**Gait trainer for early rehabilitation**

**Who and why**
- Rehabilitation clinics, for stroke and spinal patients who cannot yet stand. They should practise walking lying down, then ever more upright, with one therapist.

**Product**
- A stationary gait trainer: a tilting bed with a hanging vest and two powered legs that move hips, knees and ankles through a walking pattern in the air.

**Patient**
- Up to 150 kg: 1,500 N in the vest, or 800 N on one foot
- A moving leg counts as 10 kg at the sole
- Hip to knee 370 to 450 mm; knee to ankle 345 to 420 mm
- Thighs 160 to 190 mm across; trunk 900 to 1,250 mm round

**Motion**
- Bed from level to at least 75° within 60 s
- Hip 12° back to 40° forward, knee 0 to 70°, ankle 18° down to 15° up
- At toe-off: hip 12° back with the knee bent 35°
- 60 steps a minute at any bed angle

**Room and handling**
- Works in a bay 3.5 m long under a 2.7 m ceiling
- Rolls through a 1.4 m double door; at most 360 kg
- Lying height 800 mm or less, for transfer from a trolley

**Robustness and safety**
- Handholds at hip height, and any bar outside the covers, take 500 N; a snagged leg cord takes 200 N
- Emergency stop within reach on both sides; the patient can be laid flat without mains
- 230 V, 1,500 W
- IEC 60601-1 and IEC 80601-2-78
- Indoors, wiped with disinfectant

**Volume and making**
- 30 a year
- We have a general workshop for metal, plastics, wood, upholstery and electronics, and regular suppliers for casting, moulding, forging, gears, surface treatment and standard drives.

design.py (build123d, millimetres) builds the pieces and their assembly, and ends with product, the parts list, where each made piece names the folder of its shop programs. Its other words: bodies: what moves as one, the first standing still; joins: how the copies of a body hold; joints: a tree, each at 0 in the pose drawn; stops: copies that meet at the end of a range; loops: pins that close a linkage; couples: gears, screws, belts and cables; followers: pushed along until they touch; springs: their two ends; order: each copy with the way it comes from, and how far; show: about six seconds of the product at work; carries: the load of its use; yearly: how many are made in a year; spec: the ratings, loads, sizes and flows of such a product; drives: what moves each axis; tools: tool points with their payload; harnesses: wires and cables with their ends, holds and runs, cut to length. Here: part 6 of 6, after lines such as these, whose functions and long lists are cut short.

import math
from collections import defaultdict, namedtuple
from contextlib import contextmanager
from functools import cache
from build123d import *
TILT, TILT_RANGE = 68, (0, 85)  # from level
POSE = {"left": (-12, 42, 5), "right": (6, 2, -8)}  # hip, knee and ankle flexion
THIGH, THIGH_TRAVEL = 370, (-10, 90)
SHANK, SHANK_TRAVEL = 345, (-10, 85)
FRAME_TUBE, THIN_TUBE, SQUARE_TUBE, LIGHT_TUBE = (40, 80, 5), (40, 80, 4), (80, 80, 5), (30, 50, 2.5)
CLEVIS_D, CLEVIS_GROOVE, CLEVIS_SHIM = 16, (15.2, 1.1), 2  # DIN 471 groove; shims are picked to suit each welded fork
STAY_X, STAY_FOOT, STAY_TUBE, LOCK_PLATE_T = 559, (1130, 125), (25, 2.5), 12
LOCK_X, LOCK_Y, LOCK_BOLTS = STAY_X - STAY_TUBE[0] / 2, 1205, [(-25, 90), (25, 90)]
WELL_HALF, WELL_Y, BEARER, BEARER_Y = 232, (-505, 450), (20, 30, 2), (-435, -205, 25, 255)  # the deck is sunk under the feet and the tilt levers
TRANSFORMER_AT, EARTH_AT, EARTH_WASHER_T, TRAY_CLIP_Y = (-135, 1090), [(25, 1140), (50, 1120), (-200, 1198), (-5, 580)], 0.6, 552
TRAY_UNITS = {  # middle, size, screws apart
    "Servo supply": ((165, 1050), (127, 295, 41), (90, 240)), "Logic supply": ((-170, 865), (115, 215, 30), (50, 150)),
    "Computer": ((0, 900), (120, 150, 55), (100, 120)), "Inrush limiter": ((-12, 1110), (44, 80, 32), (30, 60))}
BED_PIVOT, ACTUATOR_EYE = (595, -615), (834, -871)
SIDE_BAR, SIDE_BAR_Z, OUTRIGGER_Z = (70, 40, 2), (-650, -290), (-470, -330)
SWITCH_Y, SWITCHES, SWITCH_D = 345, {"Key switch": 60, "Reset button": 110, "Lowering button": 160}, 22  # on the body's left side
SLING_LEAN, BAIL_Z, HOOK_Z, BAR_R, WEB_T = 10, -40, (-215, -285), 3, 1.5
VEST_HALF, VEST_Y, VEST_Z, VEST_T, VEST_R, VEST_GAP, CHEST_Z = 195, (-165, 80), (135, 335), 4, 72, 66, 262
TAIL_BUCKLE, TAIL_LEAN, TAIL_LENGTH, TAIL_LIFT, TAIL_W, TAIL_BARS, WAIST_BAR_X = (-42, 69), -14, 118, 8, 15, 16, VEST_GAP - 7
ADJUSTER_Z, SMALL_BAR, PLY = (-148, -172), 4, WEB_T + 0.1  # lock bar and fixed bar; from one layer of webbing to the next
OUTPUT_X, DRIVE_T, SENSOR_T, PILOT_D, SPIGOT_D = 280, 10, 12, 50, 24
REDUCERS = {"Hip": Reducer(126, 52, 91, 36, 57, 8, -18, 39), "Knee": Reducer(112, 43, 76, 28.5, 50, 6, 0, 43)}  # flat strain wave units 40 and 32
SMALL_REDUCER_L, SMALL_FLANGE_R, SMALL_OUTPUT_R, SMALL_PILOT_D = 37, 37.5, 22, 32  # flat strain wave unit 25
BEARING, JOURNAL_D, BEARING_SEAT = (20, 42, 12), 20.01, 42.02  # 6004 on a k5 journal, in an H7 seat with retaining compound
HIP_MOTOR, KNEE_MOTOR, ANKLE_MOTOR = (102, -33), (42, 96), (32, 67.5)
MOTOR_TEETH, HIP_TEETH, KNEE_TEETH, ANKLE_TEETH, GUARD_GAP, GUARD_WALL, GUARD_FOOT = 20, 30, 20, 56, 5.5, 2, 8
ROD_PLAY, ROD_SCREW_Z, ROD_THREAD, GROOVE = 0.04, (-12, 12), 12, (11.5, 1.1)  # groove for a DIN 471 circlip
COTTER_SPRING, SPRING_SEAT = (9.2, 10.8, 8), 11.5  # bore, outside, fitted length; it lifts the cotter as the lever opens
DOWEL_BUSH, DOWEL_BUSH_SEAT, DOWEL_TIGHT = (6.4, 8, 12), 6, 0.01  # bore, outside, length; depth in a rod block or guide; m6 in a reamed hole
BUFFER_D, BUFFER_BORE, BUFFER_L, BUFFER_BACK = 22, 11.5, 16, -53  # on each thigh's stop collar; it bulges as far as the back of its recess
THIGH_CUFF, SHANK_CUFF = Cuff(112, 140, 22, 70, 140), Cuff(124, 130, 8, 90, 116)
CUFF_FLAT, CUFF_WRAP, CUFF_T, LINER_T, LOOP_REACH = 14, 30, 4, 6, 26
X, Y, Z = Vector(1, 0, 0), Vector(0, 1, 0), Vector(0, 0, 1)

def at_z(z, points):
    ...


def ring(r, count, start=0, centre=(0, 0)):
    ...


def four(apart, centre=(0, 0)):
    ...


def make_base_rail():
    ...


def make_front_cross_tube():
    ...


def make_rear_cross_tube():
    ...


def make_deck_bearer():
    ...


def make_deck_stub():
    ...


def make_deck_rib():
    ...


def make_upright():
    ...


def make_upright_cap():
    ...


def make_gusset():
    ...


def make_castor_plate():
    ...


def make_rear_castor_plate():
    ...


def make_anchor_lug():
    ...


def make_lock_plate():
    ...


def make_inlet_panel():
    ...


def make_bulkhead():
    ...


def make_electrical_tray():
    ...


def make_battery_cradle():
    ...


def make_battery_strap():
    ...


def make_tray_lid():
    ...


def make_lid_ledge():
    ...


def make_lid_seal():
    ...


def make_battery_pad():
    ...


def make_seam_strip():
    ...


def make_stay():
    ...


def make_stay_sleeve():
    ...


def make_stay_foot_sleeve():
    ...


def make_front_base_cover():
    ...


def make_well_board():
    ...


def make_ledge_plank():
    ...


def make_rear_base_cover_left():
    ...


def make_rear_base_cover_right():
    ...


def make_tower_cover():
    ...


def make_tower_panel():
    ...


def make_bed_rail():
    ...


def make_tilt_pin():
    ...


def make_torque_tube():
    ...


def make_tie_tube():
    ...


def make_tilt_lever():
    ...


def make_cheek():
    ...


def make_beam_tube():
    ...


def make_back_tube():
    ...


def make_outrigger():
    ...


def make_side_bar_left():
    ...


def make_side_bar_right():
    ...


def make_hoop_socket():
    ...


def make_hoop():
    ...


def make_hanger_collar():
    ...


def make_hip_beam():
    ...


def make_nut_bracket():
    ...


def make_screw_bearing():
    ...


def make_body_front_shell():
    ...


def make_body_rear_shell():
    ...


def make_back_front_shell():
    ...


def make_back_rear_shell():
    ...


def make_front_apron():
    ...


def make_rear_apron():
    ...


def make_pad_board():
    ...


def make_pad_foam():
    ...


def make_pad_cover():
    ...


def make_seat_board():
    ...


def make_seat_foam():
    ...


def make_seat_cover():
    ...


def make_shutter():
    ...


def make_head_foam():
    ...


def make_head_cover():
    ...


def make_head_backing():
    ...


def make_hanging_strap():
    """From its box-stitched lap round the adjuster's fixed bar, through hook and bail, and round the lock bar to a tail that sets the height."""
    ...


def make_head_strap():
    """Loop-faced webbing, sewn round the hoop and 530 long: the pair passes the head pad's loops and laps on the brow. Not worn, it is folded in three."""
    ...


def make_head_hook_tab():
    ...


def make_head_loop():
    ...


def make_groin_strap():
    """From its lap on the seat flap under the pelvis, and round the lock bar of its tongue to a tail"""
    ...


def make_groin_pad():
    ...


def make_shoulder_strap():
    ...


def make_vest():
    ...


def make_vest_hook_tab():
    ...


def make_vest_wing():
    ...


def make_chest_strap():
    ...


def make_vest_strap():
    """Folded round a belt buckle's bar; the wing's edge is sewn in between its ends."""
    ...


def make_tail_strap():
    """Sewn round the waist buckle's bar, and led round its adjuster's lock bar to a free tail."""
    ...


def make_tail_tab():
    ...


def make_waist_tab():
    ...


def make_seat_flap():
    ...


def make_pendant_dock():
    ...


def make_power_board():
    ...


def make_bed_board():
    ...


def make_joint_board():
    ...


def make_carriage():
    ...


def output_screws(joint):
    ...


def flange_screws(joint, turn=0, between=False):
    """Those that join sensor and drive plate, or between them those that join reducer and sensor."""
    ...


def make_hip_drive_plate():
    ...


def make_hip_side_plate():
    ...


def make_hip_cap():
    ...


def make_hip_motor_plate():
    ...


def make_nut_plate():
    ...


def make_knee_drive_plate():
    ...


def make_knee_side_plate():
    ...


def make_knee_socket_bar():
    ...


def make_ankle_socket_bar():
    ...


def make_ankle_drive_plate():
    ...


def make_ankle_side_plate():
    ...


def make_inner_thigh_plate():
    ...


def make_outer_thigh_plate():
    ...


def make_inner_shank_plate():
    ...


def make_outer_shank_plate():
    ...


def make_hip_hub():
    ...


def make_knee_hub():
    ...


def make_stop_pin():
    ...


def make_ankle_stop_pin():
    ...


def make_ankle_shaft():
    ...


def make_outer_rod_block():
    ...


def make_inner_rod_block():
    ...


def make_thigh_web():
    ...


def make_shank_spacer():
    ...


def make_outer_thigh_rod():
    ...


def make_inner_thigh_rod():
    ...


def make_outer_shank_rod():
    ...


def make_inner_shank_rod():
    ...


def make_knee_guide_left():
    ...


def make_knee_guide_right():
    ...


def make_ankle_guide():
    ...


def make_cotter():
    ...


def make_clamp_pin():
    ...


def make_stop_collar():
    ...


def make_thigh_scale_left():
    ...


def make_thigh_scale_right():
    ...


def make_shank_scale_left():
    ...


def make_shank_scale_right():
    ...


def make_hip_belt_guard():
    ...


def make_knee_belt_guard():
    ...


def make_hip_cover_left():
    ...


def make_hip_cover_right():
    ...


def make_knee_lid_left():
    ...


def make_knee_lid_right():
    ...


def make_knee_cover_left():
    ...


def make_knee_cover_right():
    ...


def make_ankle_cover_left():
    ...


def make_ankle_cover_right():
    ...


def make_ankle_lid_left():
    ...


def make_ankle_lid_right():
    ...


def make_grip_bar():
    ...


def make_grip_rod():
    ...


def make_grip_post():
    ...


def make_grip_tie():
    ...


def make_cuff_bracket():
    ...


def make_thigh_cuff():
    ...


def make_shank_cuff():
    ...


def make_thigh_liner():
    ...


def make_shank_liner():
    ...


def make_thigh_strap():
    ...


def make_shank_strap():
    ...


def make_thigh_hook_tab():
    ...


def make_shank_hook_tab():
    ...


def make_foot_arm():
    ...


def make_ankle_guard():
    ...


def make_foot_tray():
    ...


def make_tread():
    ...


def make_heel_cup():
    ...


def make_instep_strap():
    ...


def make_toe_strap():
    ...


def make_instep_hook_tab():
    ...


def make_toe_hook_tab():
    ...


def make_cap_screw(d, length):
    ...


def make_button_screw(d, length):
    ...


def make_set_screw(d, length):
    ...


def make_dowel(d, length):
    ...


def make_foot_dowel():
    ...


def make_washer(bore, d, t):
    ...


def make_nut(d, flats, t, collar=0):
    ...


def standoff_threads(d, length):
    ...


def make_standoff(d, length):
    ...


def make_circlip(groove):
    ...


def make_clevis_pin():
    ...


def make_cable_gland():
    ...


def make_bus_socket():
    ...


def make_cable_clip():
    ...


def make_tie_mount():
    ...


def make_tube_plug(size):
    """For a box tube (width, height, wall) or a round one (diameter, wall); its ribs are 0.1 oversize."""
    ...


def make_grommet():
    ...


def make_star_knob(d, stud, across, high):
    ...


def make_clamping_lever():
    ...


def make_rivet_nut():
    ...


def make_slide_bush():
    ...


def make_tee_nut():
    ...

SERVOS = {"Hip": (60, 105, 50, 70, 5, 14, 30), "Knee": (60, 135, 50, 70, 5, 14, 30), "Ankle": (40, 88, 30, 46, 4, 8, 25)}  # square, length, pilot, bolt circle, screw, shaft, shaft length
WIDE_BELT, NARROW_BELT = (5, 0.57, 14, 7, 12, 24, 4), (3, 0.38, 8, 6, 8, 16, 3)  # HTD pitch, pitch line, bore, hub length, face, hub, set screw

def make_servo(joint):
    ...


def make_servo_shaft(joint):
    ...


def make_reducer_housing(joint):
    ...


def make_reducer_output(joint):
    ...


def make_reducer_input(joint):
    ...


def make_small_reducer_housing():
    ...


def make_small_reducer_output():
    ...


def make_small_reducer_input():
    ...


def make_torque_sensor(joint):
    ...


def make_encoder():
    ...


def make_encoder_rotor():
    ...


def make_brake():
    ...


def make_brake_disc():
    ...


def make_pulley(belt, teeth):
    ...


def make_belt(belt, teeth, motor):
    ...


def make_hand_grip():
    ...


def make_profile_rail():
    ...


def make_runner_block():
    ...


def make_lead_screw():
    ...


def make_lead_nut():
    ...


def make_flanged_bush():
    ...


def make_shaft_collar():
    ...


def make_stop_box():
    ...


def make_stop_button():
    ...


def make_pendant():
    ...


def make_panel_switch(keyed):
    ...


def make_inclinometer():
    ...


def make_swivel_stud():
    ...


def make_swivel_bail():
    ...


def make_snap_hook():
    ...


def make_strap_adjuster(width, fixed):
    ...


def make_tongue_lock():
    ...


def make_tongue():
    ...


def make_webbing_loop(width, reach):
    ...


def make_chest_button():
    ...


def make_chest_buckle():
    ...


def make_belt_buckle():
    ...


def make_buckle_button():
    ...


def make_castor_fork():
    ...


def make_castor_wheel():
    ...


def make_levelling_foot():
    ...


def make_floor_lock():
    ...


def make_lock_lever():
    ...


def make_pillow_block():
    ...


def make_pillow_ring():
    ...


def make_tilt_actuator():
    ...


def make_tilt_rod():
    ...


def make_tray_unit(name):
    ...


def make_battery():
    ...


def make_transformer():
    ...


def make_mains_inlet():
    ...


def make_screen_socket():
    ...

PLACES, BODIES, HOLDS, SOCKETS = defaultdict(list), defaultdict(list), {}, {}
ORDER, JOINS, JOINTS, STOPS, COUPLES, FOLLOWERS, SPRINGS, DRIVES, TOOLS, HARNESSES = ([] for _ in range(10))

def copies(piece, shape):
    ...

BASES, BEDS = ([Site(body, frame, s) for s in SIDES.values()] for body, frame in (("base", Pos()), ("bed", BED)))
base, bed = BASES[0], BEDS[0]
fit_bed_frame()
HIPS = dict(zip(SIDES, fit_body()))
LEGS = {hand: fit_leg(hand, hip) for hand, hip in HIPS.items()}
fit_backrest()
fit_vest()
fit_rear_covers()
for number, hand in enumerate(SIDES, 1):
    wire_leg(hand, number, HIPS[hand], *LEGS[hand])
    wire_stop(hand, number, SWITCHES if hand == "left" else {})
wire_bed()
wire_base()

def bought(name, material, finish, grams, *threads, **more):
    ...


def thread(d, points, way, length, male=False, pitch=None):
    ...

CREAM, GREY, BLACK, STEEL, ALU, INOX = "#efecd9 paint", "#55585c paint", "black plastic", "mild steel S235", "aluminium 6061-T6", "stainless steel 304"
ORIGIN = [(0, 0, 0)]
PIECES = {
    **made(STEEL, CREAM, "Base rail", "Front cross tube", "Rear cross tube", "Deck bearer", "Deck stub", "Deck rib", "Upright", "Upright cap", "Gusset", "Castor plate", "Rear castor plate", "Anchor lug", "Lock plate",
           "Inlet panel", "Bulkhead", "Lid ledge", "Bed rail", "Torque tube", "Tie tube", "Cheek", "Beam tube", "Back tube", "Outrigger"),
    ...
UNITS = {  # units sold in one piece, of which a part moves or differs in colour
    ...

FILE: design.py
    "lever floor lock, side mounting, 300 kg": [("Floor lock", "cast iron", "#2b2b2b paint", 2600, thread(8, at_z(0, LOCK_BOLTS), Z, 16)), ("Floor lock lever", STEEL, "black paint", 400)],
    "two-bolt housed ball bearing unit, P206 housing, bore 30": [
        ("Pillow block", "cast iron", "green paint", 1160), ("Pillow block ring", "bearing steel 100Cr6", "bright steel", 140, thread(6, [(0, 15, -18.5)], Y, 4.9))],
    "electric linear actuator 24 V 13 A, 10000 N push and pull, 12 mm/s, stroke 475, 744 shut, self-locking, safety nut, end switches, hand crank socket": [
        ("Tilt actuator", ALU, "black paint", 7200), ("Tilt actuator rod", INOX, "chrome", 2000)],
    "strain wave reducer, flat unit 25, 100 to 1, 75 N m average, 110 peak, crossed roller output, input shaft": [
        ("Ankle reducer", "alloy steel", "grey steel", 780, thread(4, at_z(SMALL_REDUCER_L, ring(SMALL_FLANGE_R, 6)), -Z, 10)),
        ("Ankle reducer output", "alloy steel", "bright steel", 260, thread(5, at_z(0, ring(SMALL_OUTPUT_R, 6)), Z, 10)), ("Ankle reducer input", "alloy steel", "bright steel", 160)],
}
for joint, rating, grams in (("Hip", "40, 160 to 1, 316 N m average, 453 peak", (2300, 780, 520, 370)), ("Knee", "32, 100 to 1, 151 N m average, 233 peak", (1550, 500, 380, 290))):
    UNITS[f"strain wave reducer, flat unit {rating}, crossed roller output, input shaft"] = [
        (f"{joint} reducer", "alloy steel", "grey steel", grams[0], thread(5, at_z(REDUCERS[joint].length, flange_screws(joint, between=True)), -Z, 12)),
        (f"{joint} reducer output", "alloy steel", "bright steel", grams[1], thread(6, at_z(0, output_screws(joint)), Z, 12)),
        (f"{joint} reducer input", "alloy steel", "bright steel", grams[2], *[thread(4, [(0, 0, REDUCERS[joint].length + 57)], Z, 9.9)] * (joint == "Hip"))]
    PIECES[f"{joint} torque sensor"] = bought(f"flange reaction torque sensor 300 N m, strain gauge bridge, {REDUCERS[joint].d} x {SENSOR_T}", "aluminium 7075-T6", "aluminium", grams[3],
                                              thread(5, at_z(SENSOR_T, flange_screws(joint)), -Z, SENSOR_T))
for joint, rating, grams in (("Hip", "400 W, 1.27 N m", 1200), ("Knee", "400 W, 1.27 N m, 24 V brake", 1700), ("Ankle", "100 W, 0.32 N m, 24 V brake", 600)):
    tapped = [thread(SERVOS[joint][4], at_z(0, ring(SERVOS[joint][3] / 2, 4, 45)), -Z, 9)] * (joint != "Hip")
    UNITS[f"servo motor 48 V {rating}, 3000 rpm rated, 4000 top, encoder"] = [
        (f"{joint} servo", ALU, "black paint", grams, *tapped), (f"{joint} servo shaft", "steel C45", "bright steel", grams / 20)]
PIECES.update({piece: bought(unit, *rest) for unit, parts in UNITS.items() for piece, *rest in parts})
for piece, unit, finish, grams in (
        ("Servo supply", "enclosed medical power supply 48 V 1000 W, 21 A, with fan and brake chopper", "aluminium", 1950), ("Logic supply", "enclosed power supply 24 V 500 W, 21 A, with battery charger, changeover and deep-discharge cut-off", "aluminium", 950),
        ("Computer", "fanless industrial computer 24 V 25 W with three terminated CAN ports, 24 V digital inputs and outputs, HDMI and USB", "black paint", 1100),
        ("Inrush limiter", "enclosed inrush current limiter 230 V 16 A for transformers to 2 kVA, 23 A peak, with bypass relay and thermal fuse", "aluminium", 140)):
    PIECES[piece] = bought(unit, ALU, finish, grams, thread(4, at_z(0, four(TRAY_UNITS[piece][2])), Z, 7))
for piece, size in (("Hip belt", "5M, 9 wide, 340"), ("Knee belt", "5M, 9 wide, 310"), ("Ankle belt", "3M, 6 wide, 267")):
    PIECES[piece] = bought(f"timing belt HTD {size} long", "rubber", "black rubber", 9, flexible=True)
for (pitch, _, bore, hub_l, _, hub_d, screw), driven in ((WIDE_BELT, (HIP_TEETH, KNEE_TEETH)), (NARROW_BELT, (ANKLE_TEETH,))):
    for teeth in (MOTOR_TEETH, *driven):
        PIECES[f"Pulley {pitch}M {teeth} teeth"] = bought(f"timing pulley HTD {pitch}M, {teeth} teeth, bore {bore}", ALU, "aluminium", round((pitch * teeth) ** 2 * pitch / 2000),
                                                         thread(screw, [(0, bore / 2, hub_l / 2)], Y, (hub_d - bore) / 2))
STANDARDS = {"Cap screw": "ISO4762", "Button screw": "ISO7380", "Set screw": "ISO4026"}
for piece in PLACES:
    kind, _, size = piece.rpartition(" ")
    if kind in STANDARDS:
        PIECES[piece] = {"bought": f"{STANDARDS[kind]} {size}"}
    elif kind == "Standoff":
        d, length = map(int, size[1:].split("x"))
        male, female = standoff_threads(d, length)
        PIECES[piece] = bought(f"hexagon standoff {size}, male and female, steel", STEEL, "zinc steel", round(d * d * length / 55, 1), thread(d, ORIGIN, -Z, male, True), thread(d, [(0, 0, length)], -Z, female))


# ---- Motion
# With the hip extended the controller limits the knee, so that heel and ankle unit stay 25 mm off towers and apron at any tilt, ankle angle and width.
LIMIT_HIPS = (-15, -12, -10, -5, 0, 10)
KNEE_LIMITS = {  # up to this thigh and shank length: the most knee flexion from each of those hip angles on
    (370, 345): (48, 48, 62, 80, 80, 80), (400, 375): (34, 35, 48, 66, 80, 80), (430, 400): (30, 35, 42, 56, 74, 80),
    (450, 420): (26, 35, 38, 50, 64, 80), (460, 430): (26, 32, 38, 50, 64, 80)}
GAIT = [(26, 4, 2), (2, 8, 6), (-12, 36, -16), (24, 62, 4)]  # hip, knee and ankle at heel strike, mid stance, toe off and mid swing


def knee_limit(hip):
    limits = next(row for (thigh, shank), row in KNEE_LIMITS.items() if THIGH <= thigh and SHANK <= shank)
    return max(knee for start, knee in zip(LIMIT_HIPS, limits) if hip >= start)


def stride(phase, tilt):
    move = {"tilt": tilt - TILT}
    for hand, lag in (("left", 2), ("right", 0)):
        hip, knee, ankle = GAIT[(phase + lag) % len(GAIT)]
        for joint, angle, drawn in zip(("hip", "knee", "ankle"), (hip, min(knee, knee_limit(hip)), ankle), POSE[hand]):
            move[f"{hand} {joint}"] = angle - drawn
    return {"move": move, "seconds": 0.7}


if __name__ == "__main__":
    assembly = Compound(children=[
        *copies("Front cross tube", make_front_cross_tube()),  # Front cross tube
        *copies("Base rail", make_base_rail()),  # Base rail
        *copies("Rear cross tube", make_rear_cross_tube()),  # Rear cross tube
        *copies("Inlet panel", make_inlet_panel()),  # Inlet panel
        *copies("Bulkhead", make_bulkhead()),  # Bulkhead
        *copies("Deck bearer", make_deck_bearer()),  # Deck bearer
        *copies("Deck stub", make_deck_stub()),  # Deck stub
        *copies("Deck rib", make_deck_rib()),  # Deck rib
        *copies("Lid ledge", make_lid_ledge()),  # Lid ledge
        *copies("Upright", make_upright()),  # Upright
        *copies("Upright cap", make_upright_cap()),  # Upright cap
        *copies("Gusset", make_gusset()),  # Gusset
        *copies("Anchor lug", make_anchor_lug()),  # Anchor lug
        *copies("Lock plate", make_lock_plate()),  # Lock plate
        *copies("Castor plate", make_castor_plate()),  # Castor plate
        *copies("Weld nut M16", make_nut(16, 24, 13)),  # Weld nut M16
        *copies("Rear castor plate", make_rear_castor_plate()),  # Rear castor plate

        *copies("Tube plug 80x40x5", make_tube_plug(FRAME_TUBE)),  # Tube plug 80x40x5
        *copies("Tube plug 80x40x4", make_tube_plug(THIN_TUBE)),  # Tube plug 80x40x4
        *copies("Tube plug 30x20", make_tube_plug(BEARER)),  # Tube plug 30x20
        *copies("Castor fork", make_castor_fork()),  # Castor fork
        *copies("Castor wheel", make_castor_wheel()),  # Castor wheel
        *copies("Levelling foot", make_levelling_foot()),  # Levelling foot
        *copies("Jam nut M16", make_nut(16, 24, 8)),  # Jam nut M16
        *copies("Electrical tray", make_electrical_tray()),  # Electrical tray
        *copies("Servo supply", make_tray_unit("Servo supply")),  # Servo supply
        *copies("Logic supply", make_tray_unit("Logic supply")),  # Logic supply
        *copies("Computer", make_tray_unit("Computer")),  # Computer
        *copies("Inrush limiter", make_tray_unit("Inrush limiter")),  # Inrush limiter
        *copies("Battery", make_battery()),  # Battery
        *copies("Battery cradle", make_battery_cradle()),  # Battery cradle
        *copies("Battery strap", make_battery_strap()),  # Battery strap
        *copies("Battery pad", make_battery_pad()),  # Battery pad
        *copies("Isolating transformer", make_transformer()),  # Isolating transformer
        *copies("Earth lock washer", make_washer(5.3, 10, EARTH_WASHER_T)),  # Earth lock washer
        *copies("Earth screw", make_cap_screw(5, 12)),  # Earth screw
        *copies("Cable clip", make_cable_clip()),  # Cable clip
        *copies("Lock nut M5", make_nut(5, 8, 4.7, 1.5)),  # Lock nut M5
        *copies("Tie mount", make_tie_mount()),  # Tie mount
        *copies("Power board", make_power_board()),  # Power board
        *copies("Cable gland", make_cable_gland()),  # Cable gland
        *copies("Mains inlet", make_mains_inlet()),  # Mains inlet
        *copies("Screen socket", make_screen_socket()),  # Screen socket
        *copies("USB socket", make_screen_socket()),  # USB socket
        *copies("Front base cover", make_front_base_cover()),  # Front base cover
        *copies("Well board", make_well_board()),  # Well board
        *copies("Ledge plank", make_ledge_plank()),  # Ledge plank
        *copies("Tower panel", make_tower_panel()),  # Tower panel
        *copies("Torque tube", make_torque_tube()),  # Torque tube
        *copies("Bed rail", make_bed_rail()),  # Bed rail
        *copies("Tie tube", make_tie_tube()),  # Tie tube
        *copies("Cheek", make_cheek()),  # Cheek
        *copies("Beam tube", make_beam_tube()),  # Beam tube
        *copies("Back tube", make_back_tube()),  # Back tube
        *copies("Tilt lever", make_tilt_lever()),  # Tilt lever
        *copies("Hoop socket", make_hoop_socket()),  # Hoop socket
        *copies("Tilt pin", make_tilt_pin()),  # Tilt pin
        *copies("Outrigger", make_outrigger()),  # Outrigger
        *copies("Tube plug 50x30", make_tube_plug(LIGHT_TUBE)),  # Tube plug 50x30
        *copies("Pillow block", make_pillow_block()),  # Pillow block
        *copies("Pillow block ring", make_pillow_ring()),  # Pillow block ring
        *copies("Washer M14", make_washer(15, 28, 2.5)),  # Washer M14
        *copies("Tilt actuator", make_tilt_actuator()),  # Tilt actuator
        *copies("Tilt actuator rod", make_tilt_rod()),  # Tilt actuator rod
        *copies("Clevis pin", make_clevis_pin()),  # Clevis pin
        *copies("Clevis shim", make_washer(CLEVIS_D + 0.1, 22, CLEVIS_SHIM)),  # Clevis shim
        *copies("Clevis circlip", make_circlip(CLEVIS_GROOVE)),  # Clevis circlip
        *copies("Tower cover", make_tower_cover()),  # Tower cover
        *copies("Side bar left", make_side_bar_left()),  # Side bar left
        *copies("Tube plug 70x40", make_tube_plug(SIDE_BAR)),  # Tube plug 70x40
        *copies("Side bar right", make_side_bar_right()),  # Side bar right
        *copies("Hip beam", make_hip_beam()),  # Hip beam
        *copies("Bed board", make_bed_board()),  # Bed board
        *copies("Inclinometer", make_inclinometer()),  # Inclinometer
        *copies("Profile rail", make_profile_rail()),  # Profile rail
        *copies("Runner block", make_runner_block()),  # Runner block
        *copies("Nut bracket", make_nut_bracket()),  # Nut bracket
        *copies("Lead nut", make_lead_nut()),  # Lead nut
        *copies("Lead screw", make_lead_screw()),  # Lead screw
        *copies("Flanged bush", make_flanged_bush()),  # Flanged bush
        *copies("Screw bearing", make_screw_bearing()),  # Screw bearing
        *copies("Shaft collar", make_shaft_collar()),  # Shaft collar
        *copies("Grommet", make_grommet()),  # Grommet
        *copies("Body front shell", make_body_front_shell()),  # Body front shell
        *copies("Bus socket", make_bus_socket()),  # Bus socket
        *copies("Gland nut", make_nut(16, 19, 5)),  # Gland nut
        *copies("Key switch", make_panel_switch(True)),  # Key switch
        *copies("Switch nut", make_nut(SWITCH_D, 27, 5)),  # Switch nut
        *copies("Reset button", make_panel_switch(False)),  # Reset button
        *copies("Lowering button", make_panel_switch(False)),  # Lowering button
        *copies("Pendant dock", make_pendant_dock()),  # Pendant dock
        *copies("Pendant", make_pendant()),  # Pendant
        *copies("Pendant magnet", make_dowel(40, 8)),  # Pendant magnet
        *copies("Carriage", make_carriage()),  # Carriage
        *copies("Shutter", make_shutter()),  # Shutter
        *copies("Hip reducer input", make_reducer_input("Hip")),  # Hip reducer input
        *copies("Hip reducer output", make_reducer_output("Hip")),  # Hip reducer output
        *copies("Hip reducer", make_reducer_housing("Hip")),  # Hip reducer
        *copies("Hip torque sensor", make_torque_sensor("Hip")),  # Hip torque sensor
        *copies("Hip drive plate", make_hip_drive_plate()),  # Hip drive plate
        *copies("Outer thigh plate", make_outer_thigh_plate()),  # Outer thigh plate
        *copies("Hip hub", make_hip_hub()),  # Hip hub
        *copies("Inner thigh plate", make_inner_thigh_plate()),  # Inner thigh plate
        *copies("Stop pin", make_stop_pin()),  # Stop pin
        *copies("Thigh web", make_thigh_web()),  # Thigh web
        *copies("Dowel bush", make_washer(DOWEL_BUSH[0], DOWEL_BUSH[1] + DOWEL_TIGHT, DOWEL_BUSH[2])),  # Dowel bush
        *copies("Outer rod block", make_outer_rod_block()),  # Outer rod block
        *copies("Outer thigh rod", make_outer_thigh_rod()),  # Outer thigh rod
        *copies("Inner rod block", make_inner_rod_block()),  # Inner rod block
        *copies("Inner thigh rod", make_inner_thigh_rod()),  # Inner thigh rod
        *copies("Hip side plate", make_hip_side_plate()),  # Hip side plate
        *copies("Bearing outer ring", make_washer(27.5, *BEARING[1:])),  # Bearing outer ring
        *copies("Bearing inner ring", make_washer(BEARING[0], 27, BEARING[2])),  # Bearing inner ring
        *copies("Encoder", make_encoder()),  # Encoder
        *copies("Encoder rotor", make_encoder_rotor()),  # Encoder rotor
        *copies("Joint board", make_joint_board()),  # Joint board
        *copies("Circlip", make_circlip(GROOVE)),  # Circlip
        *copies("Knee guide left", make_knee_guide_left()),  # Knee guide left
        *copies("Slide bush", make_slide_bush()),  # Slide bush
        *copies("Cotter", make_cotter()),  # Cotter
        *copies("Cotter spring", make_washer(*COTTER_SPRING)),  # Cotter spring
        *copies("Clamp pin", make_clamp_pin()),  # Clamp pin
        *copies("Stop buffer", make_washer(BUFFER_BORE, BUFFER_D, BUFFER_L)),  # Stop buffer
        *copies("Stop collar", make_stop_collar()),  # Stop collar
        *copies("Thigh scale left", make_thigh_scale_left()),  # Thigh scale left
        *copies("Knee reducer input", make_reducer_input("Knee")),  # Knee reducer input
        *copies("Knee reducer output", make_reducer_output("Knee")),  # Knee reducer output
        *copies("Knee reducer", make_reducer_housing("Knee")),  # Knee reducer
        *copies("Knee torque sensor", make_torque_sensor("Knee")),  # Knee torque sensor
        *copies("Knee drive plate", make_knee_drive_plate()),  # Knee drive plate
        *copies("Washer M6", make_washer(6.4, 12, 1.6)),  # Washer M6
        *copies("Knee servo", make_servo("Knee")),  # Knee servo
        *copies("Knee servo shaft", make_servo_shaft("Knee")),  # Knee servo shaft
        *copies("Outer shank plate", make_outer_shank_plate()),  # Outer shank plate
        *copies("Knee hub", make_knee_hub()),  # Knee hub
        *copies("Inner shank plate", make_inner_shank_plate()),  # Inner shank plate
        *copies("Shank spacer", make_shank_spacer()),  # Shank spacer
        *copies("Outer shank rod", make_outer_shank_rod()),  # Outer shank rod
        *copies("Inner shank rod", make_inner_shank_rod()),  # Inner shank rod
        *copies("Knee side plate", make_knee_side_plate()),  # Knee side plate
        *copies("Knee socket bar", make_knee_socket_bar()),  # Knee socket bar
        *copies("Pulley 5M 20 teeth", make_pulley(WIDE_BELT, MOTOR_TEETH)),  # Pulley 5M 20 teeth
        *copies("Knee belt", make_belt(WIDE_BELT, KNEE_TEETH, KNEE_MOTOR)),  # Knee belt
        *copies("Knee belt guard", make_knee_belt_guard()),  # Knee belt guard
        *copies("Ankle guide", make_ankle_guide()),  # Ankle guide
        *copies("Ankle drive plate", make_ankle_drive_plate()),  # Ankle drive plate
        *copies("Ankle reducer input", make_small_reducer_input()),  # Ankle reducer input
        *copies("Ankle reducer output", make_small_reducer_output()),  # Ankle reducer output
        *copies("Ankle reducer", make_small_reducer_housing()),  # Ankle reducer
        *copies("Ankle servo", make_servo("Ankle")),  # Ankle servo
        *copies("Ankle servo shaft", make_servo_shaft("Ankle")),  # Ankle servo shaft
        *copies("Ankle shaft", make_ankle_shaft()),  # Ankle shaft
        *copies("Ankle side plate", make_ankle_side_plate()),  # Ankle side plate
        *copies("Ankle socket bar", make_ankle_socket_bar()),  # Ankle socket bar
        *copies("Pulley 3M 20 teeth", make_pulley(NARROW_BELT, MOTOR_TEETH)),  # Pulley 3M 20 teeth
        *copies("Ankle belt", make_belt(NARROW_BELT, ANKLE_TEETH, ANKLE_MOTOR)),  # Ankle belt
        *copies("Pulley 3M 56 teeth", make_pulley(NARROW_BELT, ANKLE_TEETH)),  # Pulley 3M 56 teeth
        *copies("Foot arm", make_foot_arm()),  # Foot arm
        *copies("Ankle stop pin", make_ankle_stop_pin()),  # Ankle stop pin
        *copies("Foot dowel", make_foot_dowel()),  # Foot dowel
        *copies("Ankle guard", make_ankle_guard()),  # Ankle guard
        *copies("Large washer M6", make_washer(6.4, 18, 1.6)),  # Large washer M6
        *copies("Foot tray", make_foot_tray()),  # Foot tray
        *copies("Tread", make_tread()),  # Tread
        *copies("Heel cup", make_heel_cup()),  # Heel cup
        *copies("Instep strap", make_instep_strap()),  # Instep strap
        *copies("Instep hook tab", make_instep_hook_tab()),  # Instep hook tab
        *copies("Foot strap loop", make_webbing_loop(50, LOOP_REACH)),  # Foot strap loop
        *copies("Toe strap", make_toe_strap()),  # Toe strap
        *copies("Toe hook tab", make_toe_hook_tab()),  # Toe hook tab
        *copies("Large washer M5", make_washer(5.3, 15, 1.2)),  # Large washer M5
        *copies("Knee cover left", make_knee_cover_left()),  # Knee cover left
        *copies("Ankle cover left", make_ankle_cover_left()),  # Ankle cover left
        *copies("Cuff bracket", make_cuff_bracket()),  # Cuff bracket
        *copies("Thigh strap", make_thigh_strap()),  # Thigh strap
        *copies("Thigh cuff", make_thigh_cuff()),  # Thigh cuff
        *copies("Thigh liner", make_thigh_liner()),  # Thigh liner
        *copies("Thigh strap loop", make_webbing_loop(THIGH_CUFF.height - 15, LOOP_REACH)),  # Thigh strap loop
        *copies("Thigh hook tab", make_thigh_hook_tab()),  # Thigh hook tab
        *copies("Washer M8", make_washer(8.4, 16, 1.6)),  # Washer M8
        *copies("Cuff knob", make_star_knob(8, 70, 32, 20)),  # Cuff knob
        *copies("Shank strap", make_shank_strap()),  # Shank strap
        *copies("Shank cuff", make_shank_cuff()),  # Shank cuff
        *copies("Shank liner", make_shank_liner()),  # Shank liner
        *copies("Shank strap loop", make_webbing_loop(SHANK_CUFF.height - 15, LOOP_REACH)),  # Shank strap loop
        *copies("Shank hook tab", make_shank_hook_tab()),  # Shank hook tab
        *copies("Pulley 5M 30 teeth", make_pulley(WIDE_BELT, HIP_TEETH)),  # Pulley 5M 30 teeth
        *copies("Hip belt", make_belt(WIDE_BELT, HIP_TEETH, HIP_MOTOR)),  # Hip belt
        *copies("Hip belt guard", make_hip_belt_guard()),  # Hip belt guard
        *copies("Hip motor plate", make_hip_motor_plate()),  # Hip motor plate
        *copies("Hip servo", make_servo("Hip")),  # Hip servo
        *copies("Hip servo shaft", make_servo_shaft("Hip")),  # Hip servo shaft
        *copies("Nut plate", make_nut_plate()),  # Nut plate
        *copies("Hip brake", make_brake()),  # Hip brake
        *copies("Hip brake disc", make_brake_disc()),  # Hip brake disc
        *copies("Large washer M4", make_washer(4.3, 12, 1)),  # Large washer M4
        *copies("Lock washer M4", make_washer(4.4, 7.6, 1.8)),  # Lock washer M4
        *copies("Hip cap", make_hip_cap()),  # Hip cap
        *copies("Hip cover left", make_hip_cover_left()),  # Hip cover left
        *copies("Knee lid left", make_knee_lid_left()),  # Knee lid left
        *copies("Ankle lid left", make_ankle_lid_left()),  # Ankle lid left
        *copies("Shank scale left", make_shank_scale_left()),  # Shank scale left
        *copies("Clamping lever", make_clamping_lever()),  # Clamping lever
        *copies("Grip bar", make_grip_bar()),  # Grip bar
        *copies("Grip rod", make_grip_rod()),  # Grip rod
        *copies("Hand grip", make_hand_grip()),  # Hand grip
        *copies("Grip post", make_grip_post()),  # Grip post
        *copies("Grip tie", make_grip_tie()),  # Grip tie
        *copies("Stop box", make_stop_box()),  # Stop box
        *copies("Stop button", make_stop_button()),  # Stop button
        *copies("Knee guide right", make_knee_guide_right()),  # Knee guide right
        *copies("Thigh scale right", make_thigh_scale_right()),  # Thigh scale right
        *copies("Knee cover right", make_knee_cover_right()),  # Knee cover right
        *copies("Ankle cover right", make_ankle_cover_right()),  # Ankle cover right
        *copies("Hip cover right", make_hip_cover_right()),  # Hip cover right
        *copies("Knee lid right", make_knee_lid_right()),  # Knee lid right
        *copies("Ankle lid right", make_ankle_lid_right()),  # Ankle lid right
        *copies("Shank scale right", make_shank_scale_right()),  # Shank scale right
        *copies("Back front shell", make_back_front_shell()),  # Back front shell
        *copies("Seat board", make_seat_board()),  # Seat board
        *copies("Tee nut M6", make_tee_nut()),  # Tee nut M6
        *copies("Seat foam", make_seat_foam()),  # Seat foam
        *copies("Seat cover", make_seat_cover()),  # Seat cover
        *copies("Pad board", make_pad_board()),  # Pad board
        *copies("Pad foam", make_pad_foam()),  # Pad foam
        *copies("Pad cover", make_pad_cover()),  # Pad cover
        *copies("Head backing", make_head_backing()),  # Head backing
        *copies("Head foam", make_head_foam()),  # Head foam
        *copies("Head cover", make_head_cover()),  # Head cover
        *copies("Head loop", make_head_loop()),  # Head loop
        *copies("Hoop", make_hoop()),  # Hoop
        *copies("Hanger collar", make_hanger_collar()),  # Hanger collar
        *copies("Hanger knob", make_star_knob(8, 16, 32, 20)),  # Hanger knob
        *copies("Swivel stud", make_swivel_stud()),  # Swivel stud
        *copies("Swivel bail", make_swivel_bail()),  # Swivel bail
        *copies("Head strap", make_head_strap()),  # Head strap
        *copies("Head hook tab", make_head_hook_tab()),  # Head hook tab
        *copies("Vest", make_vest()),  # Vest
        *copies("Seat flap", make_seat_flap()),  # Seat flap
        *copies("Vest hook tab", make_vest_hook_tab()),  # Vest hook tab
        *copies("Vest wing", make_vest_wing()),  # Vest wing
        *copies("Chest buckle", make_chest_buckle()),  # Chest buckle
        *copies("Chest buckle button", make_chest_button()),  # Chest buckle button
        *copies("Strap keeper", make_webbing_loop(38, VEST_T + 2 * WEB_T + SMALL_BAR)),  # Strap keeper
        *copies("Chest strap", make_chest_strap()),  # Chest strap
        *copies("Belt buckle", make_belt_buckle()),  # Belt buckle
        *copies("Belt buckle button", make_buckle_button()),  # Belt buckle button
        *copies("Vest strap", make_vest_strap()),  # Vest strap
        *copies("Tail strap", make_tail_strap()),  # Tail strap
        *copies("Tail tab", make_tail_tab()),  # Tail tab
        *copies("Tail adjuster", make_strap_adjuster(TAIL_W, TAIL_BARS)),  # Tail adjuster
        *copies("Buckle tongue", make_tongue()),  # Buckle tongue
        *copies("Tongue lock", make_tongue_lock()),  # Tongue lock
        *copies("Waist tab", make_waist_tab()),  # Waist tab
        *copies("Groin strap", make_groin_strap()),  # Groin strap
        *copies("Groin pad", make_groin_pad()),  # Groin pad
        *copies("Snap hook", make_snap_hook()),  # Snap hook
        *copies("Shoulder strap", make_shoulder_strap()),  # Shoulder strap
        *copies("Strap adjuster", make_strap_adjuster(50, ADJUSTER_Z[1] - ADJUSTER_Z[0])),  # Strap adjuster
        *copies("Hanging strap", make_hanging_strap()),  # Hanging strap
        *copies("Rivet nut M5", make_rivet_nut()),  # Rivet nut M5
        *copies("Front apron", make_front_apron()),  # Front apron
        *copies("Rear apron", make_rear_apron()),  # Rear apron
        *copies("Body rear shell", make_body_rear_shell()),  # Body rear shell
        *copies("Back rear shell", make_back_rear_shell()),  # Back rear shell
        *copies("Lid seal", make_lid_seal()),  # Lid seal
        *copies("Tray lid", make_tray_lid()),  # Tray lid
        *copies("Seam strip", make_seam_strip()),  # Seam strip
        *copies("Floor lock", make_floor_lock()),  # Floor lock
        *copies("Floor lock lever", make_lock_lever()),  # Floor lock lever
        *copies("Stay", make_stay()),  # Stay
        *copies("Tube plug 25", make_tube_plug(STAY_TUBE)),  # Tube plug 25
        *copies("Stay sleeve", make_stay_sleeve()),  # Stay sleeve
        *copies("Stay foot sleeve", make_stay_foot_sleeve()),  # Stay foot sleeve
        *copies("Washer M10", make_washer(10.5, 20, 2)),  # Washer M10
        *copies("Lock nut M10", make_nut(10, 16, 8.4, 3)),  # Lock nut M10
        *copies("Rear base cover left", make_rear_base_cover_left()),  # Rear base cover left
        *copies("Rear base cover right", make_rear_base_cover_right()),  # Rear base cover right
        *copies("Button screw M3x5", make_button_screw(3, 5)),  # Button screw M3x5
        *copies("Button screw M4x10", make_button_screw(4, 10)),  # Button screw M4x10
        *copies("Button screw M4x12", make_button_screw(4, 12)),  # Button screw M4x12
        *copies("Button screw M4x16", make_button_screw(4, 16)),  # Button screw M4x16
        *copies("Button screw M4x25", make_button_screw(4, 25)),  # Button screw M4x25
        *copies("Button screw M4x8", make_button_screw(4, 8)),  # Button screw M4x8
        *copies("Button screw M5x10", make_button_screw(5, 10)),  # Button screw M5x10
        *copies("Button screw M5x12", make_button_screw(5, 12)),  # Button screw M5x12
        *copies("Button screw M5x16", make_button_screw(5, 16)),  # Button screw M5x16
        *copies("Button screw M5x20", make_button_screw(5, 20)),  # Button screw M5x20
        *copies("Button screw M5x25", make_button_screw(5, 25)),  # Button screw M5x25
        *copies("Button screw M5x8", make_button_screw(5, 8)),  # Button screw M5x8
        *copies("Button screw M6x16", make_button_screw(6, 16)),  # Button screw M6x16
        *copies("Button screw M6x20", make_button_screw(6, 20)),  # Button screw M6x20
        *copies("Cap screw M10x25", make_cap_screw(10, 25)),  # Cap screw M10x25
        *copies("Cap screw M10x40", make_cap_screw(10, 40)),  # Cap screw M10x40
        *copies("Cap screw M10x90", make_cap_screw(10, 90)),  # Cap screw M10x90
        *copies("Cap screw M14x35", make_cap_screw(14, 35)),  # Cap screw M14x35
        *copies("Cap screw M3x12", make_cap_screw(3, 12)),  # Cap screw M3x12
        *copies("Cap screw M3x40", make_cap_screw(3, 40)),  # Cap screw M3x40
        *copies("Cap screw M4x10", make_cap_screw(4, 10)),  # Cap screw M4x10
        *copies("Cap screw M4x16", make_cap_screw(4, 16)),  # Cap screw M4x16
        *copies("Cap screw M5x16", make_cap_screw(5, 16)),  # Cap screw M5x16
        *copies("Cap screw M5x20", make_cap_screw(5, 20)),  # Cap screw M5x20
        *copies("Cap screw M5x25", make_cap_screw(5, 25)),  # Cap screw M5x25
        *copies("Cap screw M6x20", make_cap_screw(6, 20)),  # Cap screw M6x20
        *copies("Cap screw M6x25", make_cap_screw(6, 25)),  # Cap screw M6x25
        *copies("Cap screw M6x30", make_cap_screw(6, 30)),  # Cap screw M6x30
        *copies("Cap screw M6x50", make_cap_screw(6, 50)),  # Cap screw M6x50
        *copies("Cap screw M6x75", make_cap_screw(6, 75)),  # Cap screw M6x75
        *copies("Cap screw M8x12", make_cap_screw(8, 12)),  # Cap screw M8x12
        *copies("Cap screw M8x16", make_cap_screw(8, 16)),  # Cap screw M8x16
        *copies("Cap screw M8x20", make_cap_screw(8, 20)),  # Cap screw M8x20
        *copies("Cap screw M8x25", make_cap_screw(8, 25)),  # Cap screw M8x25
        *copies("Cap screw M8x55", make_cap_screw(8, 55)),  # Cap screw M8x55
        *copies("Set screw M3x4", make_set_screw(3, 4)),  # Set screw M3x4
        *copies("Set screw M4x5", make_set_screw(4, 5)),  # Set screw M4x5
        *copies("Set screw M6x6", make_set_screw(6, 6)),  # Set screw M6x6
        *copies("Standoff M3x6", make_standoff(3, 6)),  # Standoff M3x6
        *copies("Standoff M5x10", make_standoff(5, 10)),  # Standoff M5x10
        *copies("Standoff M5x12", make_standoff(5, 12)),  # Standoff M5x12
        *copies("Standoff M5x25", make_standoff(5, 25)),  # Standoff M5x25
        *copies("Standoff M5x30", make_standoff(5, 30)),  # Standoff M5x30
        *copies("Standoff M5x40", make_standoff(5, 40)),  # Standoff M5x40
        *copies("Standoff M6x25", make_standoff(6, 25)),  # Standoff M6x25
    ])

product = {
    "name": "Tilting-bed gait trainer with two powered legs",
    "yearly": 30,
    "pieces": PIECES, "bodies": BODIES, "joins": JOINS, "stops": STOPS, "couples": COUPLES, "followers": FOLLOWERS, "springs": SPRINGS, "drives": DRIVES, "tools": TOOLS, "order": ORDER,
    "joints": sorted(JOINTS, key=lambda joint: list(BODIES).index(joint["moves"])),
    "loops": [{"between": ["tilt rod", "bed"], "at": bed.point(0, *ACTUATOR_EYE), "axis": X}],
    "harnesses": HARNESSES,
    "carries": [{"on": ["Hoop-1"], "newtons": 1500}, {"on": ["Tread-1", "Tread-2"], "newtons": 800}],  # a 150 kg patient may hang wholly in the vest, or put half on the feet
    "show": [stride(k, TILT + 1.4 * k) for k in range(1, 13)],
    "spec": {"grams": 280000, "volts": 230, "watts": 1500},
}
